**Hand-over after the visit: six-wheeled bomb disposal robot**

The buyer is an integrator who equips police bomb squads. He fits each robot to one squad's van, radios and tools, and takes twelve a year. An operator drives it from cover, and its arm and gripper lift, open or carry away suspect objects.

What they need:

- Width 880 mm on a level floor, for doorways. Chassis at most 1.6 m long, arm aside. Mass 300 kg, for the van's lift.
- Lift 50 kg close in. Hold 30 kg ahead and 15 kg to either side, 2 m from the axis about which the arm slews.
- Gripper tip up to 3.1 m high. It must also go 400 mm straight in through a car window without sweeping against its frame. Jaws open to 300 mm.
- 8 km/h, ramps of 25°, and every wheel on the ground when any one stands on an 80 mm block.
- Four hours of mixed work at 48 V. The squads keep their charged sets of four sealed 12 V 35 Ah lead batteries, each 196 x 131 x 170 mm and 10.9 kg.
- MIL-STD-1913 rails and fused 48 V outlets for the integrator's own tools.
- After an emergency stop or loss of supply, robot and load stay where they are.
- Rain, mud, -20 to +50 °C.

It is a premium product: reliability and quick repair count before price, but nobody will pay for tooling that twelve a year can't carry.

Our shop is a usual special-vehicle builder's: machining, sheet metal, welding, printing and assembly. Outside suppliers offer castings, forgings, mouldings, extrusions, gears, cut rubber and foam, heat treatment, coating, circuit boards and catalogue drives.

The designer's answer:

## What decides the machine

Two things pull against each other: 30 kg held 2 m out, and a chassis that passes a doorway. The arm slews about an axis 315 mm behind the front wheels, so the load hangs 1.685 m ahead of them: 30 x 9.81 x 1.685 = 496 N m of tipping. The arm adds about 390. Hull, batteries and running gear hold back roughly 1,350 N m, a ratio of 1.5, still to be tested. Heavy things therefore go low and aft, and the arm must stay light.

## Choices at the brief's limits

| Question | Taken | Why the other loses |
|---|---|---|
| Six wheels on rough ground | Front axle and two rockers on three free pivots | Springs soft enough to give 80 mm under a wheel's 550 N (7 N/mm) sink 57 mm when the load adds 400 N to each front wheel |
| Wheel drive | A gearmotor inside each rim | One motor a side needs chains across the rockers and a front axle that twists |
| Elbow drive | Motor in the turret, chain in the arm | A 198 mm motor would lie across a 216 mm wide arm that already holds the reducer |
| Straight reach | Telescope, 500 mm | A fixed forearm 400 mm longer overhangs the front wheels by 290 mm when folded |

## Three pivots and a lock

Tyres of 420 x 160 mm on a 700 mm track give 860 mm. A 720 mm track would give exactly 880 and leave the tyres no room to bulge under load. Each pivot swings ±15°. The worst block, under a middle wheel, asks about 12° of its rocker.

A free front axle has a price: at the turret, the support's half-width falls from 350 to 163 mm. So a brake caliper grips a steel sector on the axle's pivot before the arm works. It holds 2 x 0.35 x 15 kN x 0.11 m = 1,150 N m. The side load is estimated to ask 450. Its spindle is self-locking, so it stays locked without power.

## Torque, axis by axis

| Axis | Asked | Given |
|---|---|---|
| Wheel | 49 N m on 25° (339 kg x 9.81 x sin 25° x 0.21 / 6); 59 turning on the spot, estimated | 1.36 x 50 x 0.88 = 60 N m, on two taper roller bearings |
| Turret | 206 N m on a 10° cross slope | 0.48 x 900 x 0.63 = 270 N m, on a 280 mm slewing ring |
| Shoulder | 1,110 N m at 2 m; about 1,400 in the worst pose allowed, and 100 more to speed up | Motor 2,000, reducer 1,450, at peak 1,600; twelve M10 hold 12 x 38 kN x 0.15 x 54 mm = 3,700 |
| Elbow | 670 N m with 30 kg; about 900 with the telescope out, and 80 more to speed up | Motor 1,240, reducer 950, at peak 1,050 |
| Telescope | up to 1,750 N, guides dry, estimated | 2,000 N |
| Wrist | 161 N m with 30 kg, 259 with 50 | 0.21 x 100 x 0.75 x 34 x 0.49 = 262 N m |
| Roll | 29 N m, 30 kg held 100 mm off axis | 0.11 x 563 x 0.6 = 37 N m |
| Jaws | 50 kg hanging between two pads, 245 N on each | 580 N of grip at peak, so the pads need a friction of 0.42 |

Friction clutches between motor and reducer protect shoulder and elbow from shocks. They slip at 13 N m, where the loaded arm asks about 8. The chain carries about 600 N and breaks at 17.8 kN. It turns the elbow by a 48th of the shoulder's swing, which the controller makes up for.

## Arm and telescope

Two milled members, 665 mm between axes, stand on either side of the forearm, which folds between them. The flanges are 13.5 x 50 mm and 110 mm apart. Even if one member took all 1,450 N m, they would see 20 MPa, and about 40 beside the holes for the web's screws. Stiffness and the room for chain and reducer set the size.

The 60 x 5 mm inner tube slides in a 75 x 4 mm outer tube. Fully out, the guides' centres are 157 mm apart. Load and own weight bend the tube there with about 510 N m: 510 / 11 cm³ = 46 MPa. A self-locking Tr16x4 screw moves it. The gripper's two parallelogram fingers open to 360 mm, driven by a second self-locking screw. Each jaw has a lip at its tip that reaches under heavy loads; two screws release it for objects that stick out past the jaws.

## Making twelve a year

No piece earns a mould or die. Plate, bar and tube are cut to shape, and drilling jigs keep the holes alike.

| Family | Material | Process and what it asks |
|---|---|---|
| Hull | 5052-H32, 6 mm | Laser, three bends, welded; 1.5 mm shims take up distortion beside the deck |
| Deck, axle box, rockers, arm members | 6061-T6 | Milled from plate, the axle box's top and bottom cut by laser; pocket corners rounded for the cutter |
| Turret base and housings, frames of wrist and gripper, jaw lips | 7075-T6 | Milled; strength for thin walls and short threads |
| Hubs, pivots, shafts | 42CrMo4 | Turned, milled |
| Separate spur gears | 16MnCr5 | Hobbed, case-hardened, bores ground |
| Pivot bushes, jaw slider | Phosphor bronze | Turned, milled |
| Telescope guides | Acetal | Turned, slit |
| Hoods, fairing, camera head | PA12 | Printed; light loads only |

Gearmotors, reducers, worm set, slewing ring, bearings, caliper, cameras and servo drives are bought.

## Power and cables

Four batteries give 48 x 35 = 1,680 Wh nominally, so a mean of somewhat less than 420 W over four hours, as lead batteries give less when drained fast. They lie at the rear, as a counterweight. A 150 A fuse, main switch and contactor feed a board with one fuse for each drive in the hull, one for the arm and one for the hull's tool sockets. The stop button drops the contactor. Spring brakes then close on the wheels, turret, shoulder, elbow, wrist and roll; the screws and the axle lock hold by themselves.

Wheel cables of 12 mm pass through the hollow pivots. The arm's harness rises through the turret, which turns ±200°, and follows the telescope as a coil. A slip ring lets the gripper turn endlessly.

## Building and servicing it

1. Weld the hull. Add outriggers, pivots, rockers and front axle.
2. Lower in the deck with slewing ring and turret drive.
3. Raise the floor hatch with the electronics on it, then fit batteries and lid.
4. Bolt on the turret base, then the arm from left to right, with the forearm built on the bench.
5. Fit rack, antenna and wheels.

Batteries come out from above after four latches, the clamp's two nuts, the leads and the gas hoses. Arm motors come out through the turret covers with the arm propped in place, and a wheel comes off with six screws.

## Check against the brief

The model that follows doesn't yet have the lighter parts that the mass asks for. Mass, the test of the grip and all else left open below hold up its release; the limits for elbow and tipping are software, loaded before the arm lifts its first load.

| Target | Verdict |
|---|---|
| Width 880 mm, level | Not shown yet: 700 + 160 = 860 mm leaves each tyre 10 mm to bulge. With 30 kg held 2 m ahead a front wheel carries about 1,470 N. At 1 bar they flatten 110 x 134 mm of tread, a sink of 134² / (8 x 210) = 11 mm. That would arch the 61 mm high sidewall from 7 to about 16 mm, so 9 more. The bulge is still to be measured; if it passes 10 mm, the track must shrink. The price is room beside rockers and axle: 18 mm to the nearest screw heads. The rack's rod is 872 mm wide. With the axle fully swung the width is about 920 |
| Chassis 1.6 m | Met: 1,404 mm, front tyre to rack |
| 300 kg | **Missed: about 339 kg estimated.** 39 kg must come out, more than both arm members weigh, so slewing ring, wheel drives, rockers and hull plate need a weight budget too. That costs moment against tipping, and the ratio of 1.5 has to be worked out anew |
| 50 kg close in | To be tested: with the gripper hanging the joints hold it, but wet or muddy pads can drop it, so a lip bolted to each jaw reaches under the load. 30 mm deep, the lips still leave 360 - 2 x 30 = 300 mm of opening, and they pass each other when the jaws shut. They reach under loads up to 130 mm high if these are 300 mm wide, as the jaws draw back when they open, and up to 220 mm if 80 mm wide; a higher one relies on the pads' friction alone, and needs a sling or a stronger jaw drive, neither of which is in the model yet. Whether the lips get under a load that stands flat is to be tested. With forearm and gripper level and the wrist 1 m from the elbow, the elbow is asked for 960 of 950 N m, and for more with the telescope out, so the controller refuses 50 kg wherever the elbow would pass 950 |
| 30 kg ahead, 15 kg aside at 2 m | To be tested for tipping and grip; the ratio against tipping sideways has to be worked out first. The torques suffice: 1,110 of 1,450 N m at the shoulder, 670 of 950 at the elbow |
| 3.1 m high | Met: 735 + 665 + 995 + 500 + 560 = 3,455 mm |
| 400 mm straight in; jaws 300 mm | Met: 500; 360, and 300 between the lips |
| 8 km/h; 25° | Speed met: 126 rpm gives 10 km/h. On 25° the drives give 60 N m for the 49 asked, but whether the hull tips back over the rockers' pivots has to be worked out |
| 80 mm block | Met: 12° of 15° |
| Four hours | To be tested against real duty, whose mean power isn't worked out yet, and at -20 °C, where lead batteries give only about half |
| The squads' batteries | Met: four take 2 x 196 = 392 by 2 x 131 = 262 mm of a tray of 425 x 352 |
| Rails and outlets | Met: eight rails, four of them taken by the rack; fused 48 V sockets |
| Holds after a stop | To be tested under load; brakes and self-locking screws are there for it |
| Rain, mud, -20 to +50 °C | To be tested |
| Premium price | Not costed |

The weak spots stay open. The mass sits in steel reducers, large bearings and the given lead batteries; the lightly stressed arm members are the first place to save. At 50 kg the wrist has 1% in hand, and its worm flanks little more: too little on estimated loads, so it needs a larger worm set and gearmotor. Turning on the spot nearly uses up the wheel drives; its torque must be measured on concrete, and stronger drives fitted if long turns pass the rated 60 N m or short ones the peak of 120. Behind the robot the hull stands on the rockers' free pivots, so only 15 kg within 1.4 m is allowed there, and the controller stops the arm at that limit, on a slope sooner. With the telescope fully out and level, 30 kg comes too near to tipping, and the controller refuses it.

design.py (build123d, millimetres) builds the pieces and their assembly, and ends with product, the parts list, where each made piece names the folder of its shop programs. Part 1 of 7:

FILE: design.py
"""Six-wheeled bomb disposal robot with a telescopic arm. The front points to -x, the left side to -y."""

import functools
import math
from contextlib import contextmanager

from build123d import *


def circle_of(count, radius, start=0, centre=(0, 0)):
    """Spots evenly spaced on a circle."""
    return [polar(radius, start + 360 * k / count, centre) for k in range(count)]


def polar(radius, angle, centre=(0, 0)):
    return (centre[0] + radius * math.cos(math.radians(angle)), centre[1] + radius * math.sin(math.radians(angle)))


def grid(firsts, seconds):
    return [(a, b) for a in firsts for b in seconds]


def both(value):
    return (-value, value)


# ---------------------------------------------------------------- fits, on the radius
TIGHT = 0.01  # bearing seats k5 and N7
SLIDING = 0.01  # seats g6 and G7 of the bearing rings that float
BONDED = 0.015  # keyed hubs and encoder rings, set with retaining compound
SHRUNK = 0.035  # the elbow shaft in its block, which is warmed to 130 C to take it

# ---------------------------------------------------------------- pose
ARM_ANGLE = 60  # lower arm above the rearward level
FOREARM_DIP = 0.5
WRIST_DIP = 68  # gripper below the forearm
FINGER_ANGLE = 21
CAMERA_DIP = 25

# ---------------------------------------------------------------- wheels; z runs outward from the wheel seat
WHEEL_R, TYRE_HALF, WHEEL_PITCH, TRACK = 210, 80, 450, 700  # leaves each tyre 10 to bulge within 880
TREAD_PITCHES, TREAD_DEPTH = 20, 12
BEAD_R = 101.5  # 8 inch rim
WHEEL_SEAT = 246
TYRE_AT = TRACK / 2 - WHEEL_SEAT
SEAT_R, WHEEL_FLANGE_R = 58, 76
DRIVE_FACE, HUB_END, HUB_BEARING_AT, HUB_FACE, DISC = 76, 82, 93, 166, 8
CONE, CUP, HUB_CLIP = 19, 14.5, 2.5  # widths of a 32008 X to ISO 355, and of the circlip between two of them
HUB_CLIP_AT = HUB_BEARING_AT + CONE
HUB_SHOULDER = HUB_CLIP_AT + HUB_CLIP + CONE
HOUSING_BOLTS = circle_of(6, 69)
DRIVE_BOLTS = circle_of(4, 48, 45)
HUB_BOLTS = circle_of(6, 32, 30)
RIM_BOLTS = circle_of(12, 83)

# ---------------------------------------------------------------- suspension
SWING = 15
ROCKER_X, ROCKER_R, ROCKER, PIVOT_GAP, PIVOT_WALL = WHEEL_PITCH / 2, 78, 50, 6, 12
TRUNNION_BOLTS, TRUNNION_PINS = circle_of(6, 36, 30), grid(both(36), (0,))
PIVOT_BOLTS = circle_of(6, 46)
PIVOT_LENGTH, WHEEL_CABLE, LANE, LAMP_LANE = 80, 12, 6.8, 10.3  # the lanes of the cables in a trunnion
ROCKER_POCKET, TUNNEL, TUNNEL_AT, TUNNEL_RISE = (135, 55), 16, 32, 15  # a slanted bore leads each wheel's cable from its seat into the pocket
ROCKER_COVER_SCREWS = grid((-110, 0, 110), both(62)) + grid(both(143), both(28))
ROCKER_DRAINS = grid((6 - ROCKER_X, 0, ROCKER_X - 6), (20,))
AXLE_Z, AXLE_HALF, AXLE_DEPTH, AXLE_HEIGHT, AXLE_PLATE, AXLE_COVER = 225, 200, 112, 90, 10, 4
AXLE_FRONT, AXLE_BACK = AXLE_COVER - AXLE_DEPTH, AXLE_DEPTH - PIVOT_WALL
AXLE_EDGE = AXLE_HEIGHT - AXLE_PLATE / 2
AXLE_PLATE_BOLTS, AXLE_BACK_BOLTS = both(80), (-55, 0, 55)
AXLE_COVER_SCREWS, AXLE_REBATE, AXLE_SIDE_SCREWS = (-180, -90, 0, 90, 180), 14, (-66, -22, 22, 66)
AXLE_LAMPS = grid((-72,), both(165))
AXLE_TOWS, TOW_BOLTS, TOW_EYE = grid((-60,), both(48)), grid(both(26), (0,)), 34
LOCK_R, LOCK_RIM, LOCK_SECTOR, LOCK_HEX, LOCK_STROKE = 110, 130, 12, 41, 0.4
LOCK_FACE, LOCK_BOLTS = 58, grid(both(39), (146,))  # from the axle's back and its pivot
BUFFER_R, BUFFER_POST = 16, 12  # a wheel on its stop puts 3.2 kN on the post: 45 MPa


def buffer_height(reach, edge):
    """Height over a pivot at which an edge meets a buffer after a full swing."""
    return (edge + BUFFER_R + reach * math.sin(math.radians(SWING))) / math.cos(math.radians(SWING))


ROCKER_BUFFERS = [(ROCKER_X + x, WHEEL_R + buffer_height(150, ROCKER_R)) for x in both(150)]
AXLE_BUFFERS = [(y, AXLE_Z + buffer_height(100, AXLE_HEIGHT)) for y in both(100)]

# ---------------------------------------------------------------- hull
HULL_HALF, PLATE, HULL_BEND = 190, 6, 10
HULL_IN = HULL_HALF - PLATE
HULL_FRONT, HULL_REAR, FLOOR = -WHEEL_PITCH + AXLE_DEPTH + PIVOT_GAP, 620, 140
DECK_TOP, DECK, DECK_SHIM, BAY_FRONT, BAY_TOP = 472, 16, 1.5, 112, 577
HEEL, KNEE = (535, FLOOR), (HULL_REAR, 385)
BELLY_PATH = [(HULL_FRONT, DECK_TOP), (HULL_FRONT, FLOOR), HEEL, KNEE, (HULL_REAR, BAY_TOP)]
SLOPE = math.degrees(math.atan2(KNEE[1] - HEEL[1], KNEE[0] - HEEL[0]))
DECK_SIDE_BOLTS = grid((-295, -165, -45, 75), (DECK_TOP - DECK / 2,))
DECK_FRONT_BOLTS = grid((-110, 0, 110), (DECK_TOP - DECK / 2,))
FRONT_LAMPS, FRONT_CAMERA, FRONT_CAMERA_SCREWS = grid(both(155), (412,)), (0, 400), circle_of(8, 45)
FRONT_VENTS = grid(both(113), (410,))
REAR_CAMERA, REAR_LAMP, STOP_BUTTON, MAIN_SWITCH = (0, 525), (85, 525), (60, 440), (-55, 440)
REAR_SOCKETS = [(140, 435), (-140, 435), (-150, 510), (150, 510)]
LID, LID_HALF, LID_TOP, SKIRT, LID_REAR = 4, 200, 585, 445, 626
LID_PATH = [(LID_HALF, SKIRT), (LID_HALF, LID_TOP), (-LID_HALF, LID_TOP), (-LID_HALF, SKIRT)]
GASKET, VENT, GAS_OUTLETS = 6, (0, 556), grid(both(76), (546,))  # the lid squeezes the gasket to 4
LID_SCREWS = grid((260, 360, 460, 555), (523,))
LATCHES, LATCH_Z, LATCH_SCREWS, LATCH_WINDOW = (133, 485), 424, grid(both(13), (-19,)), (SKIRT + 8, SKIRT + 21)
LASHING_RINGS, LASHING_SCREWS, TOOL_MOUNT = grid((160, 300), (380,)), grid(both(19), (0,)), (-295, 425)
SIDE_BOX, BOX_SCREWS, BOX_SPIGOT, BOX_PAD = (180, 525), grid((0,), both(28)), 11, 12
HOOD_X, HOOD_SCREWS, DECK_BOOTS = (32, 108), grid((44, 96), both(166)), grid((-145, -100), both(172))
PLUG_BLOCK_X, PLUG_BLOCK_BOLTS, PLUG_BLOCK_SOCKETS = (-325, -298), grid((-311,), both(62)), grid(both(24), (28,))
PLUG_BLOCK_WAYS = [(-307, y) for y, _ in PLUG_BLOCK_SOCKETS]
OUTRIGGERS, OUTRIGGER, OUTRIGGER_TOP, OUTRIGGER_TIP = (-230, 590), 36, 520, 410
OUTRIGGER_BOLTS = (406, 436)
RAIL, RAIL_HEIGHT, RAIL_SCREWS = 190, 9, both(70)
RAIL_SECTION = [(-8, 0), (8, 0), (8, 3), (10.6, 5.6), (10.6, 6.4), (8, 9), (-8, 9), (-10.6, 6.4), (-10.6, 5.6), (-8, 3)]  # MIL-STD-1913
RAIL_Y, LID_RAILS, OUTRIGGER_RAIL = 168, (310, 502), 312
LID_RAIL_BOLTS = grid([x + s for x in LID_RAILS for s in RAIL_SCREWS], both(RAIL_Y))
RACK_Z, RACK_TUBE, RACK_FRONT, RACK_REAR, RACK_CROSS, RACK_FEET = 622, 20, 315, 730, (335, 520), (339, 385, 452, 498)
FOOT, FOOT_SIDE, JAW_BACK, JAW_SCREW_AT = 18, 10, 19.5, 14  # the clamp of a rack's foot
ROD, ROD_HALF, ROD_HORN, ROD_BEND, ROD_R, ROD_LEAN = 14, 305, 205, 66, 45, 21
ANTENNA, ANTENNA_D, ANTENNA_Z, WHIP = (634, 278), 40, (470, 951), 665
ANTENNA_TUBE_D, ANTENNA_TUBE_Z = 32, (640, 1072)
CLAMP_BOLTS, ANTENNA_ARM_SCREWS, KNOB_Z = grid(both(36), (504,)), grid(both(14), (0,)), 961
TRAY_Z, TRAY_X, TRAY, TRAY_HALF, LEDGE = 326, (135, 560), 4, HULL_IN - 4, 8
TRAY_PATH = [(-TRAY_HALF, TRAY_Z + 35), (-TRAY_HALF, TRAY_Z), (TRAY_HALF, TRAY_Z), (TRAY_HALF, TRAY_Z + 35)]
TRAY_BOLTS = grid((185, 347, 510), both(158))
BATTERY, BATTERIES, TIE_RODS = (196, 131, 170), grid((243, 452), both(76)), grid((215, 480), (0,))
BATTERY_ROOM, BATTERY_PAD, FUSE, FUSE_SCREWS = 3, 6, (347, 0), grid(both(36), (0,))  # the clamp squeezes the pad by 1
HATCH_X, HATCH_HALF, HATCH_CORD = (-247, 143), 160, 3  # the opening in the floor
HATCH_SCREWS = grid([HATCH_X[0] + 11 + 92 * k for k in range(5)], both(HATCH_HALF + 14)) + grid((HATCH_X[0] - 14, HATCH_X[1] + 14), (-105, 0, 105))
MOUNT, DRIVE_SHELF, SHELF_MOUNTS = 25, 3, grid((-232, 128), both(145))
SHELF_Z = FLOOR + MOUNT
SERVOS, SERVO_SCREWS = grid([-205 + 37 * k for k in range(9)], (-102,)), grid((0,), both(40))
COMPUTER, COMPUTER_SCREWS = (-145, 102), grid(both(55), both(40))
CONVERTER, CONTACTOR, INCLINOMETER, UNIT_SCREWS = (82, 102), (45, 0), (-110, 0), grid((0,), both(36))
POWER_BOARD, POWER_BOARD_X, POWER_BOARD_HOLES, POWER_POST = (210, 90), 65, grid((-99, 0, 99), both(39)), 55  # it hangs crosswise under the deck
CONTROL_BOARD, CONTROL_BOARD_AT, CONTROL_BOARD_HOLES = (100, 80), (-12, 102), grid(both(44), both(34))
BOARD, STANDOFF = 1.6, 8
POWER_INLET, POWER_OUTLETS = grid((96,), (4, 22)), grid([-84 + 21 * k for k in range(9)], (-28,)) + grid((-63, 42), (28,))
STUD_PINS, STUD_PIN = grid(*[(0, *both(2.54), *both(5.08))] * 2), 1.5  # of a press-fit power element
CONTROL_PLUGS = {"supply": (32, 22), "contactor": (32, 0), "lock": (32, -22), "lamps": (-6, -30), "bus": (-32, -16), "tilt": (-36, -1), "computer": (-32, 16)}

# ---------------------------------------------------------------- turret; x and y from the shoulder axis, z to the left
TURRET_X, SHOULDER = -135, (-220, 735)
TURRET_AXIS = TURRET_X - SHOULDER[0]
PEDESTAL, SLEW_OUTER, SLEW_HEIGHT, SLEW_R, SLEW_BORE = 16, 38, 52, 140, 86
SLEW_BOLTS, SLEW_INNER_BOLTS, PEDESTAL_PINS = circle_of(12, 125, 15), circle_of(8, 96, 22.5), circle_of(2, 125, 90)
SLEW_MODULE, SLEW_TEETH, SLEW_PINION_TEETH = 2.5, 64, 16
SLEW_MOTOR = (SLEW_MODULE * (SLEW_TEETH - SLEW_PINION_TEETH) / 2, 0)
SLEW_MOTOR_BOLTS, TUBE_BOLTS, ENCODER_SCREWS = circle_of(4, 40, 45), circle_of(4, 31, 45), circle_of(2, 44, 90)
TURRET_FRONT, TURRET_REAR, TURRET_FOOT, BASE_TOP, BASE_FLOOR = -60, 225, -195, -95, 12
BASE_HALF, HOUSING_FLOOR, HOUSING_RIM, TURRET_COVER, DRUM_R, WALL = 110, 124, 190, 5, 85, 8
BASE_COVER_PATH = [(TURRET_FRONT, -155), (0, BASE_TOP), (TURRET_REAR, BASE_TOP)]
BASE_COVER_SCREWS = grid((62, 130, 215), both(103))
BASE_GLAND, ENCODER_WAY = (74, 0), (108, -138)
LEFT, RIGHT = 1, -1
ARM_MOTOR = {LEFT: (175, -136), RIGHT: (20, -136)}
MOTOR_PLATE, MOTOR_PLATE_BOLTS = 8, [polar(42.5, a) for a in (85, 150, 210, 275)]
ARM_MOTOR_BOLTS, REDUCER_BOLTS = circle_of(4, 29, 45), circle_of(16, 68, 11.25)
OUTPUT_BOLTS, OUTPUT_PINS = circle_of(12, 54, 15), circle_of(3, 34)
HOUSING_TO_BASE = {LEFT: [(-35, -168), (25, -168), (25, -112), (75, -168), (122, -168)], RIGHT: [(-36, -170), (78, -168), (140, -168), (198, -168), (198, -112)]}
HOUSING_PINS = {LEFT: [(-5, -168), (98, -168)], RIGHT: [(72, -125), (169, -168)]}
HOUSING_TAPS, GREASE_PLUG = grid((-150, -105), (132, 168)), (61, -130)
TURRET_COVER_SCREWS = [polar(DRUM_R - WALL / 2, 95), polar(DRUM_R - WALL / 2, 180), (TURRET_FRONT + WALL / 2, -150), (20, TURRET_FOOT + WALL / 2), (150, TURRET_FOOT + WALL / 2)]
SPUR_MODULE, PINION_TEETH, IDLER_TEETH, GEAR_TEETH, GEAR_PLANE, GEAR_WIDTH = 2, 24, 70, 65, 152, 12
SHOULDER_RATIO, FLANGE_FACE, FLANGE_R, REDUCER_R, REDUCER_TAIL_R, REDUCER_PAD = 75, 64, 62, 75, 60, 12
DRUM_STUB_R, DRUM_STUB_BOLTS, DRUM_BEARING_AT, DRUM_FLOAT = 40, circle_of(6, 49), 94, 1
SLOPE_SOCKETS = (112, 165)  # along the back of the housings

# ---------------------------------------------------------------- lower arm; x along it, z to the left
LOWER_ARM, ARM_R, ARM_IN, ARM_FLOOR, ARM_RIM, ARM_COVER, ARM_OUT, CHANNEL = 665, 62, 44, 52, 102, 4, 108, 48.5
ARM_COVER_SCREWS = grid([152 + 93 * k for k in range(5)], both(55))
CAP_PINS = [polar(55.5, a) for a in both(70)]
CAP_SCREWS, LEFT_CAP_SCREWS = [polar(55.5, a) for a in (-105, -35, 35, 105)], circle_of(4, 52.5, 45)
DRUM_PLATE_R, DRUM_PLATE_AT, DRUM_PLATE_SCREWS = 80, DRUM_BEARING_AT - 2, [polar(72.5, a) for a in range(55, 306, 50)]
WEB_X, WEB, WEB_BOLTS = (105, 400), 12, (125, 210, 295, 380)
WEB_Y = -ARM_R + WEB / 2 + 1
ARM_BOX, ARM_CABLE_HOLE = (480, 0), (118, 0)
CHAIN_PITCH, SPROCKET_TEETH, ROLLER, SPROCKET_AT, SPROCKET = 12.7, 17, 8.51, 70, 22  # ISO 606 08B-1: 17.8 kN, against 1 kN when the clutch slips
SPROCKET_R = CHAIN_PITCH / 2 / math.sin(math.pi / SPROCKET_TEETH)
PLATE_HALF, TOOTH_WIDTH, CHAIN_WIDTH = 5.9, 7.2, 17
SHOE_X, SHOE_FACE, SHOE_R, SHOE_TRAVEL = 500, 11, 60, 16  # the shoe takes up the 3.5 that 122 links have to spare, and 5 of wear
SHOE_SCREWS = grid((SHOE_X - 14, SHOE_X + 14), (SHOE_FACE + 12,))
ELBOW_BEARING_AT, ELBOW_FLOOR, ELBOW_FLOAT, ELBOW_HEX, ELBOW_HEAD_R, ELBOW_RATIO = 44.5, 62, 0.3, 55, 31, 48
ELBOW_PINS, ELBOW_BOLTS = circle_of(3, 46), [spot for start in (30, 60, 90) for spot in circle_of(3, 46, start)]
ELBOW_REDUCER_R, ELBOW_REDUCER_Z, ELBOW_LEAD_AT, QUILL_END = 57, (60, 116, 130), 126, 120

# ---------------------------------------------------------------- forearm; x forward from the elbow, y up, z to the right
FOREARM, WRIST_DROP, TUBE_Y, STROKE = 995, -10, 28, 500
BLOCK_X, BLOCK_Y, BLOCK_HALF = (-35, 150), (-72, 72), 42
OUTER_D, OUTER_WALL, OUTER_X = 75, 4, (62, 770)
INNER_D, INNER_WALL, INNER_X = 60, 5, (100, 838)
TUBE_SCREWS, PISTON_X, PISTON_SCREW_X = (85, 130), 76, 118
KEY_X, KEY_WIDTH, KEY_HEIGHT, GROOVE, GROOVE_END, WIPER = (741, 759), 8, 10, 3, 782, 6  # centres of the round ends of key and groove
SCREW_LEAD, SCREW_END, FEED_COLLAR, FEED_MOTOR_BOLTS = 4, 640, 3, grid(both(12), both(33))
NUT_SCREWS, CARRIER_COLLAR, GUIDE_SEAT_R, GUIDE_SLIT = [polar(19, a) for a in (60, 120, 240, 300)], 4, 27, 4
TAIL_X, TAIL_TOP, TAIL_SCREWS, TAIL_GLANDS = -140, 92, grid((-60, 61), both(31)), grid((-62, -100), (0,))
FAIRING_X, FAIRING_SCREWS = 262, grid((-50,), both(31))
CABLE_WAY, CABLE_INLET, CABLE_WINDOW = 19, 27, (2, 34)  # over the lead screw's axis, and along it
SHELF, SHELF_SCREWS, POST_X, POST_BOLTS, POST_EYE = 4, grid((-15, 55), both(26)), 164, both(14), 80
GUIDE_RING, GUIDE_RING_R, GUIDE_WIRE = (75, -205), 54, 6
COLLAR, MAST_FOOT, MAST_LENGTH, MAST_ANGLE, MAST_D = 29, (FAIRING_X + 15, 100), 365, 122, 25
MAST_TOP = polar(MAST_LENGTH, MAST_ANGLE, MAST_FOOT)
HEAD_AT, HEAD_SCREWS, HINGE_HALF = (10, 36), grid(both(11), (0,)), 17
SERRATIONS, SERRATED, SERRATED_PEGS = 36, 2.5, circle_of(4, 9, 45)  # the rings in the head's hinge: teeth, and thickness to their middle
TILT_HEIGHT, BARREL, HEAD_TAPS = 155, 92, grid((24,), (78, 118))
LEVER, LEVER_END, MAST_TIES = 12, (-118, -42), (150, 215)
BRIDGE_SCREWS, VIDEO_BOX_SCREWS, VIDEO_BOX_KNOB = grid((0,), (-100, -84, 84, 100)), grid((-60, 20), (0,)), (-48, 0)

# ---------------------------------------------------------------- wrist fork; x forward and y up from the wrist axis
CHEEK_IN, CHEEK_FLOOR, CHEEK_RIM, CHEEK_COVER, CHEEK_R, CHEEK_REAR, CHEEK_TOP, CHEEK_FOOT = 50, 57, 101, 4, 56, -236, 86, -22
FORK_X, FORK_TUBE = (-205, -155), TUBE_Y - WRIST_DROP
FORK_BOLTS, FORK_HOLE, FORK_SCREWS = grid((-194, -169), (2, 64)), (-181, FORK_TUBE), (-195, -167)
FORK_PLATE_X, FORK_PLATE_SCREWS = (-225, -135), grid(FORK_SCREWS, both(24))
CHEEK_SCREWS = [*grid((-215, -120, -20), (CHEEK_TOP - WALL / 2,)), *grid((-215, -120), (CHEEK_FOOT + WALL / 2,)), polar(CHEEK_R - WALL / 2, -90), (CHEEK_R - WALL / 2, 25)]
CHEEK_BOX, CHEEK_DRIVE, CHEEK_DRIVE_SCREWS = (-190, 28), (-105, 54), grid(both(26), (0,))
WORM_MODULE, WORM_D, WORM_TEETH, WORM_PLANE, WHEEL_HEX = 2.5, 26, 34, 79, 26
WORM_ANGLE = math.degrees(math.asin(WORM_MODULE / WORM_D))
AXIAL_MODULE = WORM_MODULE / math.cos(math.radians(WORM_ANGLE))
WORM_Y, WORM_LEAD = (WORM_D + AXIAL_MODULE * WORM_TEETH) / 2, math.pi * AXIAL_MODULE
CARRIER_SCREWS, WRIST_MOTOR_SCREWS, STUB_SCREWS = grid((-10, 5, 20), (WORM_PLANE - 15, WORM_PLANE + 15)), grid(both(18), both(18)), [polar(26, a * side) for a in (50, 90, 130) for side in (-1, 1)]

# ---------------------------------------------------------------- wrist and gripper; x along the gripper, y to its top
WRIST_X, WRIST_Y, WRIST_HALF, PARTITION = (-40, 108), (-62, 72), 42, (22, 30)
WRIST_BOLTS = grid((-54, 64), both(34))
HOOD_Y, DRIVE_HOOD_SCREWS = 100, grid((-10, 85), both(33))
SIDE_COVER_SCREWS = grid((54, 98), (-40, 2, 44))
WRIST_SERVO_SCREWS, WRIST_CABLE_HOLES = grid((38, 78), (0,)), grid((-9,), both(21))
ROLL_MODULE, ROLL_TEETH, ROLL_PINION_TEETH, ROLL_GEAR_X = 1.5, 39, 18, 94
ROLL_MOTOR_Y = ROLL_MODULE * (ROLL_TEETH + ROLL_PINION_TEETH) / 2
ROLL_BEARING_X, NOSE_X, NOSE_R, NECK_X = 116, 152, 46, (168, 195)
NOSE_SCREWS, SPINDLE_SCREWS, SMALL_MOTOR_SCREWS = circle_of(4, 41, 45), circle_of(6, 21.3), circle_of(4, 11, 45)
ROLL_MOTOR_SCREWS, ROLL_BRACKET_SCREWS, SLIP_RING_SCREWS = circle_of(4, 17.5, 45), grid((ROLL_MOTOR_Y + 4,), both(26)), grid((0,), both(16))
PALM_IN, PALM_RELIEF, PALM_OUT, EAR_SCREWS, NOSE_BLOCK_SCREWS = 10.5, 14.5, 23, grid((184,), both(13)), grid((301,), both(16))
OUTER_PIVOT, INNER_PIVOT, LINK, LINK_R, LINK_HALF = (205, 55), (237, 32), 210, 9, 10
CRANK, CRANK_ANGLE, PUSH_ROD, SLIDER_PIN, JAW_LEAD = 38, -130, 62, 14, 3
JAW_OPENING, PAD, JAW_X = 360, 4, (12, 116)
LIP, LIP_REACH, LIP_SCREWS = 10, 30, grid((72, 98), (-13,))  # thickness, and reach past the pad's face
GRIPPER_CAMERA_X, GRIPPER_CAMERA_SCREWS, CAMERA_LEAD = 230, [(-23, -26.5), (29, 0), (-23, 26.5)], 16.75  # its flat lead passes the jaw motor

# ---------------------------------------------------------------- spur gears: module, teeth, width, bore, key
TURRET_PINION = (SLEW_MODULE, SLEW_PINION_TEETH, 24, 16, 5)
REDUCER_GEAR = (SPUR_MODULE, GEAR_TEETH, GEAR_WIDTH, 20, 6)
IDLER_GEAR = (SPUR_MODULE, IDLER_TEETH, GEAR_WIDTH, 35 - 2 * TIGHT, 0)
CLUTCH_PINION = (SPUR_MODULE, PINION_TEETH, GEAR_WIDTH + 2, 25, 0)
ROLL_PINION = (ROLL_MODULE, ROLL_PINION_TEETH, 12, 12, 4)
BACKLASH, WORM_BACKLASH, KEYWAY_DEPTH = 0.15, 0.08, 0.44  # the last in key widths

# ---------------------------------------------------------------- DIN 6885 keyways: bore radius, width, depth, start, end
HUB_KEYWAY, CLUTCH_KEYWAY, SPROCKET_KEYWAY = (12.5, 8, 3.3, HUB_END, 130), (7, 5, 2.2, 0, 43), (7.5, 5, 2.3, 0, SPROCKET)
ELBOW_KEYWAY = (20, 12, 3.3, -BLOCK_HALF, BLOCK_HALF)

# ================================================================ sketches and features
WAYS = {"+X": (1, 0, 0), "-X": (-1, 0, 0), "+Y": (0, 1, 0), "-Y": (0, -1, 0), "+Z": (0, 0, 1), "-Z": (0, 0, -1)}
PITCH = {3: 0.5, 4: 0.7, 5: 0.8, 6: 1, 8: 1.25, 10: 1.5, 16: 1.5, 20: 1.5}
CLEARANCE = {3: 3.4, 4: 4.5, 5: 5.5, 6: 6.6, 8: 9, 10: 11}
COUNTERBORE = {3: 6.5, 4: 7.8, 5: 9.5, 6: 11, 8: 14.5, 10: 17.5}
DOWN, UP = (Align.CENTER, Align.CENTER, Align.MAX), (Align.CENTER, Align.CENTER, Align.MIN)
CUT = Mode.SUBTRACT


def on(face, level, spots=((0, 0),)):
    """Places on a face that looks along an axis; spots give the two other coordinates, in the order x, y, z."""
    k = "XYZ".index(face[1])
    return [Location(Plane((*spot[:k], level, *spot[k:]), x_dir=(0, 1, 0) if k == 0 else (1, 0, 0), z_dir=WAYS[face])) for spot in spots]


def facing(axis, side):
    return ("+" if side > 0 else "-") + axis


def around(spots, centres):
    return [(a + u, b + v) for u, v in centres for a, b in spots]


def chained(arcs):
    """A face from arcs (start, middle, end) or corners (one point), joined by straight lines."""
    with BuildSketch(mode=Mode.PRIVATE) as sketch:
        with BuildLine():
            for arc, following in zip(arcs, arcs[1:] + arcs[:1]):
                if len(arc) == 3:
                    ThreePointArc(*arc)
                if (Vector(arc[-1]) - Vector(following[0])).length > 1e-6:
                    Line(arc[-1], following[0])
        make_face()
    return sketch.sketch


def outline(*corners):
    """A polygon through corners (a, b) or (a, b, radius)."""
    points, arcs = [Vector(c[:2]) for c in corners], []
    for k, (corner, here) in enumerate(zip(corners, points)):
        if len(corner) == 2 or not corner[2]:
            arcs.append((here,))
            continue
        back, ahead = (points[k - 1] - here).normalized(), (points[(k + 1) % len(points)] - here).normalized()
        half = math.acos(back.dot(ahead)) / 2
        run, rise = corner[2] / math.tan(half), corner[2] / math.sin(half) - corner[2]
        arcs.append((here + back * run, here + (back + ahead).normalized() * rise, here + ahead * run))
    return chained(arcs)


def mirrored(corners):
    """An outline that is symmetric about its first axis, from the corners of one half."""
    return outline(*[(x, -y, *r) for x, y, *r in corners], *corners[::-1])


def wrap(*circles):
    """The line of a belt that runs anticlockwise round circles (a, b, radius); a negative radius bends it inward."""
    normals = [math.degrees(math.atan2(q[1] - p[1], q[0] - p[0]) - math.acos((p[2] - q[2]) / math.dist(p[:2], q[:2]))) for p, q in zip(circles, circles[1:] + circles[:1])]
    arcs = []
    for k, (a, b, radius) in enumerate(circles):
        sweep = (normals[k] - normals[k - 1]) % 360 - (360 if radius < 0 else 0)
        arcs.append(tuple(polar(radius, normals[k - 1] + sweep * t, (a, b)) for t in ((0, 0.5, 1) if radius else (0,))))
    return chained(arcs)


def panel(a0, a1, b0, b1, radius=0):
    return outline((a0, b0, radius), (a1, b0, radius), (a1, b1, radius), (a0, b1, radius))


def disc(radius, centre=(0, 0)):
    with BuildSketch(mode=Mode.PRIVATE) as sketch:
        with Locations(centre):
            Circle(radius)
    return sketch.sketch


def hexagon(across):
    """With a corner on the x axis."""
    return outline(*circle_of(6, across / math.sqrt(3)))


def bent(path, thickness, radius):
    """The section of a bent sheet: path is one face, the metal lies to its left."""
    ways = [(Vector(q) - Vector(p)).normalized() for p, q in zip(path, path[1:])]
    near, far = [], []
    for k, point in enumerate(path):
        before, after = ways[max(k - 1, 0)], ways[min(k, len(ways) - 1)]
        across = Vector(0, 0, 1).cross(before + after) * (thickness / (1 + before.dot(after)))
        turn = before.cross(after).Z
        radii = (0, 0) if abs(turn) < 1e-9 else (radius + thickness, radius) if turn > 0 else (radius, radius + thickness)
        near.append((*point, radii[0]))
        far.append((point[0] + across.X, point[1] + across.Y, radii[1]))
    return outline(*near, *far[::-1])


def teeth(module, count, backlash=BACKLASH, tip=1, root=1.25):
    """An involute gear of 20 degrees with a tooth on the x axis."""
    pitch = module * count / 2
    base, low, high = pitch * math.cos(math.radians(20)), pitch - root * module, pitch + tip * module

    def half(radius):
        involute = lambda angle: math.tan(angle) - angle
        return math.degrees((math.pi * module / 2 - backlash) / (2 * pitch) + involute(math.radians(20)) - involute(math.acos(min(base / radius, 1))))

    start, arcs = max(base, low), []
    flank = (start, start + 0.4 * (high - start), high)
    for k in range(count):
        middle = 360 * k / count
        foot = [[(polar(low, middle + way * half(low)),)] if low < base else [] for way in (-1, 1)]
        arcs += [*foot[0], tuple(polar(r, middle - half(r)) for r in flank), tuple(polar(r, middle + half(r)) for r in flank[::-1]), *foot[1]]
    return chained(arcs)


def slab(sketch, start, end, axis="Z", mode=Mode.ADD):
    """Extrudes a sketch along an axis; it is drawn in the two other coordinates, in the order x, y, z."""
    plane = {"X": Plane.YZ.offset(start), "Y": Plane.XZ.offset(-start), "Z": Plane.XY.offset(start)}[axis]
    extrude(plane * sketch, amount=end - start, dir=WAYS["+" + axis], mode=mode)


def turned(*corners, place=Location(), mode=Mode.ADD):
    """Revolves corners (radius, z) or (radius, z, chamfer) about z."""
    points = []
    for k, corner in enumerate(corners):
        here = Vector(corner[:2])
        others = [Vector(corners[k - 1][:2]), Vector(corners[(k + 1) % len(corners)][:2])]
        points += [(here + (other - here).normalized() * corner[2],) for other in others] if len(corner) == 3 else [(here,)]
    revolve(place * (Plane.XZ * chained(points)), Axis.Z.located(place), mode=mode)


def holes(places, diameter, depth):
    with Locations(*places):
        Cylinder(diameter / 2, depth, align=DOWN, mode=CUT)


def bosses(places, diameter, height):
    with Locations(*places):
        Cylinder(diameter / 2, height, align=UP)


def clear(places, size, depth, head=0):
    """Clearance holes for screws, counterbored by head."""
    holes(places, CLEARANCE[size], depth)
    if head:
        holes(places, COUNTERBORE[size], head)


def sunk(places, size, depth):
    """Clearance holes, countersunk for ISO 10642."""
    holes(places, CLEARANCE[size], depth)
    with Locations(*places):
        Cone(size / 2, 1.12 * size, 0.62 * size, align=DOWN, mode=CUT)


def tapped(places, size, depth):
    """Blind threads, drilled deeper than they are tapped; a thread right through is a hole of its size."""
    holes(places, size, depth)
    holes(places, round((size - PITCH[size]) * 20) / 20, depth + 2.5 * PITCH[size])


def seat(place, diameter, depth):
    """A bored seat with its lead-in."""
    radius = diameter / 2
    turned((0, 0), (radius + 0.5, 0), (radius, -0.5), (radius, -depth), (0, -depth), place=place, mode=CUT)


def key_bar(radius, width, proud, start, end, mode=Mode.ADD):
    """A DIN 6885 key on +x of a shaft, or its keyway in a hub."""
    slab(panel(0, radius + proud, -width / 2, width / 2), start, end, mode=mode)


def key_outline(width, start, end):
    return wrap((0, start + width / 2, width / 2), (0, end - width / 2, width / 2))


def keyseat(radius, width, depth, start, end):
    slab(key_outline(width, start, end), radius - depth, radius + 1, "X", CUT)


def threads(places, size, depth, male=False, pitch=None):
    return [{"male": male, "d": size, "pitch": pitch or PITCH[size], "from": tuple(p.position), "to": tuple((p * Pos(0, 0, -depth)).position)} for p in places]


def stud(size, length):
    return threads(on("+Z", 0), size, length, male=True)


# ================================================================ the list of pieces
PIECES = {}
SHEET, BAR, STRONG = "aluminium 5052-H32", "aluminium 6061-T6", "aluminium 7075-T6"
MILD, ALLOY, CASE, STAINLESS, BRONZE = "mild steel S235", "alloy steel 42CrMo4", "case-hardening steel 16MnCr5", "stainless steel 303", "phosphor bronze"
ACETAL, NYLON = "acetal (POM)", "PA12"
GREEN, GREY, BLACK, PLASTIC, OILED, ZINC = "#364248 paint", "#2f3032 paint", "#151517 paint", "#2f3032 plastic", "blackened steel", "zinc steel"


def listed(function, **words):
    PIECES[function.__name__.removeprefix("make_").replace("_", " ").capitalize()] = words
    return functools.cache(function)


def made(material, finish, **words):
    return lambda function: listed(function, folder=function.__name__.removeprefix("make_"), material=material, finish=finish, **words)


def bought(name, grams, finish, material="mild steel S235", **words):
    return lambda function: listed(function, bought=name, grams=grams, finish=finish, material=material, **words)


# ================================================================ wheels
@made(BAR, GREEN)
def make_wheel_housing():
    """Holds the gearmotor inside the rim and the hub bearings in its nose. The bore of 70 behind them takes the socket for the hub's nut."""
    seat_r, groove = 34 - TIGHT, HUB_CLIP_AT + 2.65
    with BuildPart() as part:
        turned((54, -5), (SEAT_R - 0.08, -5, 0.5), (SEAT_R - 0.08, 0), (WHEEL_FLANGE_R, 0), (WHEEL_FLANGE_R, 10, 1), (61, 10), (61, DRIVE_FACE + 12, 2), (42, DRIVE_FACE + 12),
               (42, 150, 1), (34, 150, 0.8), (34, HUB_SHOULDER), (seat_r, HUB_SHOULDER), (seat_r, groove), (35.5, groove), (35.5, HUB_CLIP_AT), (seat_r, HUB_CLIP_AT),
               (seat_r, HUB_BEARING_AT), (35, HUB_BEARING_AT - 2), (35, DRIVE_FACE + 5), (40, DRIVE_FACE + 5), (40, DRIVE_FACE, 0.5), (54, DRIVE_FACE))
        clear(on("+Z", 10, HOUSING_BOLTS), 8, 10)
        clear(on("+Z", DRIVE_FACE + 12, DRIVE_BOLTS), 6, 12)
    return part.part


HUB_THREAD = (40, 1.5, HUB_END, HUB_BEARING_AT)


@made(ALLOY, ZINC, threads=threads(on("+Z", HUB_THREAD[3]), 40, HUB_BEARING_AT - HUB_END, True, 1.5))
def make_wheel_hub():
    with BuildPart() as part:
        turned((12.5, HUB_END, 0.5), (20, HUB_END, 1), (20, HUB_BEARING_AT), (18.8, HUB_BEARING_AT), (18.8, HUB_BEARING_AT + 3), (20 + TIGHT, HUB_BEARING_AT + 3), (20 + TIGHT, HUB_SHOULDER), (25, HUB_SHOULDER, 1),
               (25, HUB_FACE - 12), (42, HUB_FACE - 12), (42, HUB_FACE, 0.5), (19.98, HUB_FACE), (19.98, HUB_FACE + DISC, 0.5), (16.5, HUB_FACE + DISC, 0.5), (16.5, 130), (12.5, 130))
        key_bar(*HUB_KEYWAY, CUT)
        holes(on("+Z", HUB_FACE, HUB_BOLTS), 8, 12)
    return part.part


@made(BAR, BLACK)
def make_wheel_disc():
    with BuildPart() as part:
        turned((20, 0, 0.5), (93, 0), (93, DISC, 1), (72, DISC), (72, DISC - 3), (45, DISC - 3), (45, DISC), (20, DISC))
        clear(on("+Z", DISC, HUB_BOLTS), 8, DISC)
        clear(on("+Z", DISC, RIM_BOLTS), 6, DISC)
        holes(on("+Z", DISC, circle_of(12, 58.5, 15)), 15, DISC)
    return part.part


@made(BAR, "aluminium")
def make_hub_cap():
    with BuildPart() as part:
        turned((0, -7), (16.53, -7, 0.5), (16.53, 0), (17.5, 0), (17.5, 3, 1), (0, 3))
    return part.part


WHEEL = "wheel 16x6.5-8, all-terrain tyre on an aluminium rim"


@bought(WHEEL, 4100, "black rubber", "rubber NR")
def make_tyre():
    def half_section(points):
        arcs = [tuple(points[k:k + 3]) for k in range(0, len(points) - 2, 2)]
        return Plane.XZ * chained(arcs + [tuple((r, -w) for r, w in arc[::-1]) for arc in arcs[::-1]])

    crown = WHEEL_R - TREAD_DEPTH
    carcass = half_section([(113, 72), (146, TYRE_HALF - 1), (174, 73), (186, 61), (192, 45), (crown - 1.5, 23), (crown, 0)])
    air = half_section([(113, 62), (146, 71), (170, 66), (179, 56), (184, 43), (188, 22), (189, 0)])
    envelope = half_section([(160, 74), (174, TYRE_HALF), (187, 77), (199, 64), (205, 45), (WHEEL_R - 1.2, 23), (WHEEL_R, 0)])
    lugs = [outline((-19, 0), (-19, 8), (-2, 36), (17, 36), (17, 27), (3, 6), (3, -6), (17, -27), (17, -36), (-2, -36), (-19, -8)),
            *[outline(*[(a, w * side) for a, w in ((12, 43), (22, 58), (22, 90), (50, 90), (50, 56), (38, 43))]) for side in (-1, 1)]]
    with BuildPart() as part:
        for k in range(TREAD_PITCHES):  # lugs with upright flanks
            extrude(Rot(0, 0, 360 * k / TREAD_PITCHES) * Plane.YZ.offset(150).location * Sketch(lugs), amount=WHEEL_R - 145, dir=polar(1, 360 * k / TREAD_PITCHES))
        revolve(envelope, Axis.Z, mode=Mode.INTERSECT)
        revolve(carcass, Axis.Z)
        revolve(air, Axis.Z, mode=CUT)
        for side in (-1, 1):
            turned((BEAD_R, 62 * side), (113, 62 * side), (113, 72 * side), (BEAD_R, 72 * side))
    return part.part


RIM_THREADS = on("+Z", HUB_FACE - TYRE_AT, RIM_BOLTS)


@bought(WHEEL, 1050, BLACK, BAR, threads=threads(RIM_THREADS, 6, 8))
def make_rim():
    web = HUB_FACE - TYRE_AT
    with BuildPart() as part:
        turned((BEAD_R, -72), (112, -72), (113.5, -78), (111, -78), (109, -74.5), (99, -74.5), (99, web - 8), (74, web - 8), (74, web), (99, web),
               (99, 74.5), (109, 74.5), (111, 78), (113.5, 78), (112, 72), (BEAD_R, 72))
        holes(RIM_THREADS, 6, 8)
    return part.part


def gearmotor_case(steps, nose, shaft, mounts=None):
    """The face lies at z = 0, the body (radius, length of each stage) below it, the pilot (radius, length) above."""
    corners, z = [(0, -25), (shaft + 0.1, -25), (shaft + 0.1, nose[1]), (nose[0] - 0.02, nose[1], 0.5), (nose[0] - 0.02, 0)], 0
    for radius, length in steps:
        corners += [(radius, z), (radius, z - length)]
        z -= length
    turned(*corners, (0, z))
    if mounts:
        holes(*mounts)


def keyed_shaft(radius, end, key, start):
    turned((0, -24.9), (radius, -24.9), (radius, end, 0.5), (0, end))
    key_bar(radius, key - 0.04, key * 0.37, start, end - 1)


WHEEL_DRIVE = "brushless geared motor 48 V 900 W, 50:1, with spring brake and encoder, IP67"
WHEEL_DRIVE_MOUNTS = (on("+Z", 0, DRIVE_BOLTS), 6, 14)


@bought(WHEEL_DRIVE, 4900, BLACK, threads=threads(*WHEEL_DRIVE_MOUNTS))
def make_wheel_gearmotor():
    with BuildPart() as part:
        gearmotor_case([(53, 46), (51, 46), (44, 25)], (40, 4), 12.5, WHEEL_DRIVE_MOUNTS)
    return part.part


@bought(WHEEL_DRIVE, 400, "steel")
def make_wheel_gearmotor_shaft():
    with BuildPart() as part:
        keyed_shaft(12.49, 50, 8, 12)
    return part.part


HUB_BEARING = "tapered roller bearing 32008 X"


@bought(HUB_BEARING, 180, "steel", "bearing steel 100Cr6")
def make_hub_bearing_inner():
    with BuildPart() as part:
        turned((20, 0, 0.3), (28, 0), (31.7, CUP), (27, CUP + 1), (27, CONE), (20, CONE, 1))
    return part.part


@bought(HUB_BEARING, 90, "steel", "bearing steel 100Cr6")
def make_hub_bearing_outer():
    with BuildPart() as part:
        turned((28.05, 0), (34, 0, 0.7), (34, CUP, 0.3), (31.75, CUP))
    return part.part


@bought("circlip DIN 472 68x2.5", 19, OILED, "spring steel", flexible=True)
def make_hub_circlip():
    """Both cups bear on it, back to back, so it locates the wheel both ways: its groove bears 36 kN, and skidding asks 2."""
    with BuildPart() as part:
        slab(disc(35.5) - disc(30.5) - panel(25, 40, -7, 7), 0, HUB_CLIP)
    return part.part


def lip_seal(shaft, bore, width):
    with BuildPart() as part:
        turned((bore / 2, 0), (bore / 2, width), (shaft / 2 + 2, width), (shaft / 2, width / 3), (shaft / 2 + 1.5, width / 4), (shaft / 2 + 3.5, width - 1.5), (bore / 2 - 1.5, width - 1.5), (bore / 2 - 1.5, 0))
    return part.part


@bought("rotary shaft seal 50x68x8", 25, "black rubber", "rubber NBR")
def make_hub_seal():
    return lip_seal(50, 68, 8)


# ================================================================ suspension
def tunnel(end):
    """Where a wheel's cable leaves its seat in the rocker; z looks into the seat."""
    return Pos(end * (ROCKER_X - SEAT_R), 0, TUNNEL_AT) * Rot(0, end * (90 - TUNNEL_RISE), 0)


@made(BAR, GREEN)
def make_rocker():
    """Carries the middle and the rear wheel; z = 0 is the face toward the hull. The cover and each wheel housing have a closed land of their own to seal on."""
    ends, (length, width) = grid(both(ROCKER_X), (0,)), ROCKER_POCKET
    with BuildPart() as part:
        slab(wrap((-ROCKER_X, 0, ROCKER_R), (ROCKER_X, 0, ROCKER_R)), 0, ROCKER)
        slab(panel(-length, length, -width, width, 12), PIVOT_WALL, ROCKER, mode=CUT)  # cable way
        for end in on("+Z", ROCKER, ends):
            seat(end, 2 * SEAT_R, ROCKER - 6)
        holes([tunnel(end) * Pos(0, 0, 4) for end in (-1, 1)], TUNNEL, 40)
        holes(on("-Y", -ROCKER_R, ROCKER_DRAINS), 6, ROCKER_R - width + 1)
        seat(on("+Z", PIVOT_WALL)[0], 50, PIVOT_WALL)
        holes(on("+Z", PIVOT_WALL, TRUNNION_BOLTS), 8, PIVOT_WALL)
        tapped(on("+Z", ROCKER, around([spot[::-1] for spot in HOUSING_BOLTS], ends)), 8, 18)
        tapped(on("+Z", ROCKER, ROCKER_COVER_SCREWS), 4, 10)
    return part.part


@made(SHEET, GREEN)
def make_rocker_cover():
    with BuildPart() as part:
        slab(panel(-175, 175, -70, 70) - [disc(WHEEL_FLANGE_R + 0.5, (x, 0)) for x in both(ROCKER_X)], 0, 3)
        clear(on("+Z", 3, ROCKER_COVER_SCREWS), 4, 3)
    return part.part


JOURNAL_END = PIVOT_LENGTH + PIVOT_GAP
TRUNNION_THREAD = (45, 1.5, JOURNAL_END + 3, JOURNAL_END + 13)
AXLE_THREAD = (40, 1.5, JOURNAL_END + LOCK_SECTOR + 2.4, JOURNAL_END + LOCK_SECTOR + 11)


def trunnion(thread, *neck):
    """A hollow pivot, 50 f7; z runs into the hull. neck: what lies between the journal and the thread."""
    radius, (start, end) = thread[0] / 2, thread[2:]
    turned((15, -PIVOT_WALL - 10, 3), (45, -PIVOT_WALL - 10, 1), (45, -PIVOT_WALL), (24.975, -PIVOT_WALL), (24.975, JOURNAL_END, 0.5), *neck,
           (radius - 1.2, start), (radius, start), (radius, end, 1), (15, end, 2))
    clear(on("-Z", -PIVOT_WALL - 10, TRUNNION_BOLTS), 8, 10)


@made(ALLOY, ZINC, threads=threads(on("+Z", TRUNNION_THREAD[3]), 45, 10, True, 1.5))
def make_trunnion():
    with BuildPart() as part:
        trunnion(TRUNNION_THREAD, (21.3, JOURNAL_END))
    return part.part


@made(ALLOY, ZINC, threads=threads(on("+Z", AXLE_THREAD[3]), 40, AXLE_THREAD[3] - AXLE_THREAD[2], True, 1.5))
def make_axle_trunnion():
    """Its hexagon and two dowels carry the lock's torque."""
    relief = AXLE_THREAD[2] - 2.65
    with BuildPart() as part:
        trunnion(AXLE_THREAD, (23.8, JOURNAL_END), (23.8, relief), (18.8, relief))
        slab(disc(26) - hexagon(LOCK_HEX - 2 * BONDED), JOURNAL_END, relief, mode=CUT)
        holes(on("-Z", -PIVOT_WALL - 10, TRUNNION_PINS), 11.98, 10)
    return part.part


@made(BAR, "aluminium")
def make_pivot_housing():
    inside = PIVOT_GAP + PLATE
    with BuildPart() as part:
        turned((29, PIVOT_GAP, 0.5), (34.8, PIVOT_GAP, 0.5), (34.8, inside), (56, inside), (56, inside + 16, 1), (37, inside + 16), (37, PIVOT_LENGTH, 1), (29, PIVOT_LENGTH, 0.5))
        holes(on("-Z", inside, PIVOT_BOLTS), 8, 16)
    return part.part


@made(BAR, "aluminium")
def make_axle_housing():
    """Holds the front axle's bushes and its lock, and leads their moment up the front wall to the deck: 40 MPa in its ribs at 450 N m. y is up."""
    inside, camera, (spread, bridge) = PIVOT_GAP + PLATE, (0, FRONT_CAMERA[1] - AXLE_Z), LOCK_BOLTS[1]
    flange = inside + 14
    with BuildPart() as part:
        slab(disc(34.8), PIVOT_GAP, inside)
        slab(wrap((0, 0, 56), (*camera, 52)), inside, flange)
        slab(wrap((0, 0, 37), (spread + 3, bridge + 3, 8), (-spread - 3, bridge + 3, 8)), flange, LOCK_FACE)
        slab(disc(37), LOCK_FACE, PIVOT_LENGTH)
        slab(outline((-33, 50, 8.5), (33, 50, 8.5), (41, bridge - 11, 8.5), (-41, bridge - 11, 8.5)), flange, LOCK_FACE, mode=CUT)
        seat(on("-Z", PIVOT_GAP)[0], 58, PIVOT_LENGTH - PIVOT_GAP)
        seat(on("+Z", PIVOT_LENGTH)[0], 58, 1)
        holes(on("-Z", inside, [camera]), 13, flange - inside)
        tapped(on("-Z", inside, PIVOT_BOLTS), 8, 17)
        tapped(on("-Z", inside, around(FRONT_CAMERA_SCREWS, [camera])), 6, 14)
        tapped(on("+Z", LOCK_FACE, LOCK_BOLTS), 10, 19)
    return part.part


BUSH_FACE, SEAL_SEAT = PIVOT_GAP - 0.1, (27.45, 3.6)  # squeezes the O-ring by 17%


@made(BRONZE, "bronze")
def make_pivot_bush():
    """Pressing in closes the bore to 50 H7. The room between two bushes is packed with grease, which an O-ring in each flange keeps in."""
    radius, floor = SEAL_SEAT[0], BUSH_FACE - SEAL_SEAT[1]
    with BuildPart() as part:
        turned((25.03, -24, 0.5), (29.03, -24, 0.5), (29.03, 0), (34, 0), (34, BUSH_FACE, 0.5), (radius, BUSH_FACE, 0.3), (radius, floor), (25.03, floor))
    return part.part

@made(SHEET, GREEN)
def make_stop_post():
    with BuildPart() as part:
        turned((0, -PLATE), (6, -PLATE, 0.5), (6, 0), (BUFFER_R, 0), (BUFFER_R, 4, 0.5), (BUFFER_POST, 4), (BUFFER_POST, 30, 1), (0, 30))
    return part.part


@bought("rubber sleeve 24x32x25", 11, "black rubber", "rubber EPDM")
def make_stop_sleeve():
    with BuildPart() as part:
        turned((BUFFER_POST + BONDED, 4), (BUFFER_R, 4), (BUFFER_R, 29, 1), (BUFFER_POST + BONDED, 29))
    return part.part


def cable_seal(bore, squeeze, *ways):
    """Its bore squeezes it onto the cables; ways: their spots and diameter."""
    with BuildPart() as part:
        turned((0, -18), (bore / 2 + squeeze, -18, squeeze + 0.3), (bore / 2 + squeeze, 0), (0, 0))
        for spots, diameter in ways:
            holes(on("+Z", 0, spots), diameter, 18)
    return part.part


@bought("slit sealing insert 30, for 2 cables of 12", 12, "black rubber", "rubber EPDM")
def make_rocker_cable_seal():
    return cable_seal(30, 1.1, (grid((0,), both(LANE)), WHEEL_CABLE))


@bought("slit sealing insert 30, for 2 cables of 12 and 2 of 4", 12, "black rubber", "rubber EPDM")
def make_axle_cable_seal():
    return cable_seal(30, 0.7, (grid(both(LANE), (0,)), WHEEL_CABLE), (grid((0,), both(LAMP_LANE)), 4))


@bought("slit sealing insert 34, for 1 cable of 5", 21, "black rubber", "rubber EPDM")
def make_mast_cable_seal():
    return cable_seal(ANTENNA_D - 6, 1.9, ([(0, 0)], 5))


def axle_plate():
    """Top or bottom of the axle box, lying about z = 0."""
    slab(panel(AXLE_FRONT, AXLE_BACK, -AXLE_HALF, AXLE_HALF), -AXLE_PLATE / 2, AXLE_PLATE / 2)
    tapped(on("-X", AXLE_FRONT, grid(AXLE_COVER_SCREWS, (0,))), 4, 10)
    for side in (-1, 1):
        tapped(on(facing("Y", side), side * AXLE_HALF, grid(AXLE_PLATE_BOLTS, (0,))), 6, 17)


@made(BAR, GREEN)
def make_axle_bottom():
    with BuildPart() as part:
        axle_plate()
    return part.part


@made(BAR, GREEN)
def make_axle_top():
    with BuildPart() as part:
        axle_plate()
        holes(on("+Z", AXLE_PLATE / 2, AXLE_LAMPS), 20, AXLE_PLATE)
        holes(on("+Z", AXLE_PLATE / 2, around(TOW_BOLTS, AXLE_TOWS)), 8, AXLE_PLATE)
    return part.part


@made(BAR, GREEN)
def make_axle_back():
    """z = 0 is the face toward the hull, y is up."""
    with BuildPart() as part:
        slab(panel(-AXLE_HALF, AXLE_HALF, -AXLE_HEIGHT, AXLE_HEIGHT), -PIVOT_WALL, 0)
        seat(on("-Z", -PIVOT_WALL)[0], 50, PIVOT_WALL)
        holes(on("+Z", 0, TRUNNION_BOLTS), 8, PIVOT_WALL)
        holes(on("+Z", 0, TRUNNION_PINS), 11.98, PIVOT_WALL)
        for side in (-1, 1):
            tapped(on(facing("X", side), side * AXLE_HALF, grid(AXLE_BACK_BOLTS, (-PIVOT_WALL / 2,))), 6, 17)
    return part.part


AXLE_END_BOLTS = grid(AXLE_PLATE_BOLTS, both(AXLE_EDGE)) + grid((AXLE_DEPTH - PIVOT_WALL / 2,), AXLE_BACK_BOLTS)


def axle_end(side):
    """x runs aft, y up, z outward."""
    thick, wheel, rim = WHEEL_SEAT - AXLE_HALF, (0, WHEEL_R - AXLE_Z), AXLE_HEIGHT + 3
    with BuildPart() as part:
        slab(outline((-AXLE_DEPTH - 12, -rim, 28), (AXLE_DEPTH, -rim), (AXLE_DEPTH, rim), (-AXLE_DEPTH - 12, rim, 28)), 0, thick)
        slab(panel(-AXLE_DEPTH - 13, -AXLE_DEPTH + 14, -rim, rim), thick - 14, thick, mode=CUT)
        slab(panel(-AXLE_DEPTH - 13, AXLE_FRONT, -rim, rim), 0, AXLE_REBATE, mode=CUT)
        slab(wrap((-AXLE_DEPTH + 2, -58, 6.5), (-AXLE_DEPTH + 2, 58, 6.5)), AXLE_REBATE, thick, mode=CUT)  # the guard is a handle
        tapped(on("-X", AXLE_FRONT, grid(AXLE_SIDE_SCREWS, (AXLE_REBATE / 2,))), 4, 10)
        slab(panel(-AXLE_DEPTH + 22, AXLE_BACK - 6, -78, 76, 12), 0, 22, mode=CUT)
        seat(on("+Z", thick, [wheel])[0], 2 * SEAT_R, thick)
        tapped(on("+Z", thick, around(HOUSING_BOLTS, [wheel])), 8, 18)
        clear(on("+Z", thick, AXLE_END_BOLTS), 6, thick)
        if side == RIGHT:
            mirror(about=Plane.XY, mode=Mode.REPLACE)
    return part.part


@made(BAR, GREEN)
def make_left_axle_end():
    return axle_end(LEFT)


@made(BAR, GREEN)
def make_right_axle_end():
    return axle_end(RIGHT)


AXLE_COVER_HOLES = grid(AXLE_COVER_SCREWS, both(AXLE_EDGE)) + grid(both(AXLE_HALF + AXLE_REBATE / 2), AXLE_SIDE_SCREWS)


@made(SHEET, GREEN)
def make_axle_cover():
    half = AXLE_HALF + AXLE_REBATE - 0.6
    with BuildPart() as part:
        slab(panel(-half, half, -AXLE_HEIGHT - 2, AXLE_HEIGHT + 2, 2), 0, AXLE_COVER)
        clear(on("+Z", AXLE_COVER, AXLE_COVER_HOLES), 4, AXLE_COVER)
    return part.part


@made(STRONG, GREEN)
def make_tow_bracket():
    with BuildPart() as part:
        slab(wrap((-36, 0, 0), (36, 0, 0), (36, 8, 0), (0, TOW_EYE, 17), (-36, 8, 0)), -16, 16, "Y")
        slab(panel(-36, 36, -9, 9), 8, 60, mode=CUT)
        holes(on("+Y", 16, [(0, TOW_EYE)]), 11.98, 32)
        clear(on("+Z", 8, TOW_BOLTS), 8, 8)
    return part.part


@made(ALLOY, OILED)
def make_lock_sector(broached=True):
    """The caliper grips it at any angle of the axle; y is up."""
    with BuildPart() as part:
        slab(disc(LOCK_RIM) & wrap((0, 0, 36), (*polar(LOCK_RIM + 20, 63), 0), (*polar(LOCK_RIM + 20, 117), 0)), 0, LOCK_SECTOR)
        holes(on("+Z", LOCK_SECTOR, [(0, 63)]), 44, LOCK_SECTOR)
        holes(on("+Z", LOCK_SECTOR), LOCK_HEX - 0.5, LOCK_SECTOR)
        if broached:
            slab(hexagon(LOCK_HEX), 0, LOCK_SECTOR, mode=CUT)
    return part.part


LOCK = "floating parking brake caliper with geared motor 12 V 24 W and its own reversing CAN drive, 15 kN, with self-locking spindle and force sensor"
SECTOR_REAR, LOCK_MOTOR = JOURNAL_END + LOCK_SECTOR, (0, LOCK_R + 60)


@bought(LOCK, 2300, ZINC, "ductile iron")
def make_lock_caliper():
    """About the axle's pivot. It has a steady supply, closes and opens on commands from the bus, and stays as it is when its supply fails."""
    with BuildPart() as part:
        slab(wrap(*[(*spot, 11) for spot in LOCK_BOLTS]), LOCK_FACE, LOCK_FACE + 14)
        slab(panel(-28, 28, LOCK_R - 18, LOCK_RIM + 10, 6), LOCK_FACE + 4, JOURNAL_END - 0.1)
        slab(panel(-28, 28, LOCK_RIM + 3, LOCK_RIM + 26, 4), LOCK_FACE + 4, SECTOR_REAR + 30)
        slab(disc(26, (0, LOCK_R)), SECTOR_REAR + 2, SECTOR_REAR + 38)
        slab(disc(19, LOCK_MOTOR), SECTOR_REAR - 18, SECTOR_REAR + 38)
        slab(wrap((0, LOCK_R, 27), (*LOCK_MOTOR, 21)), SECTOR_REAR + 38, SECTOR_REAR + 52)
        holes(on("-Z", SECTOR_REAR + 2, [(0, LOCK_R)]), 36.1, 24)
        clear(on("+Z", LOCK_FACE + 14, LOCK_BOLTS), 10, 14)
    return part.part


@bought(LOCK, 200, "steel")
def make_lock_pad():
    with BuildPart() as part:
        slab(disc(18, (0, LOCK_R)), SECTOR_REAR + LOCK_STROKE, SECTOR_REAR + 26)
    return part.part


# ================================================================ hull
REAR_SLOPE = Pos(HEEL[0], 0, HEEL[1]) * Rot(0, -SLOPE, 0) * Rot(180, 0, 0)  # x up the slope, z outward
REAR_TOWS = grid((70,), both(75))
CORD_GROOVE = 2.3  # squeezes the O-ring by 23%


def round_hatch(margin):
    return panel(HATCH_X[0] - margin, HATCH_X[1] + margin, -HATCH_HALF - margin, HATCH_HALF + margin, 8 + margin)


@made(SHEET, GREEN)
def make_hull_side():
    round_ = HULL_BEND + PLATE
    with BuildPart() as part:
        slab(outline(BELLY_PATH[0], *[(*corner, round_) for corner in BELLY_PATH[1:4]], BELLY_PATH[4], (BAY_FRONT, BAY_TOP), (BAY_FRONT, DECK_TOP)), 0, PLATE)
        holes(on("+Z", PLATE, [(ROCKER_X, WHEEL_R)]), 70, PLATE)
        clear(on("+Z", PLATE, around(PIVOT_BOLTS, [(ROCKER_X, WHEEL_R)]) + DECK_SIDE_BOLTS + grid(OUTRIGGERS, OUTRIGGER_BOLTS)), 8, PLATE)
        holes(on("+Z", PLATE, [SIDE_BOX]), 14, PLATE)
        holes(on("+Z", PLATE, ROCKER_BUFFERS), 12.5, PLATE)
        holes(on("+Z", PLATE, around(BOX_SCREWS, [SIDE_BOX])), 4, PLATE)
        holes(on("+Z", PLATE, around(LATCH_SCREWS, grid(LATCHES, (LATCH_Z,))) + around(LASHING_SCREWS, LASHING_RINGS)), 5, PLATE)
    return part.part
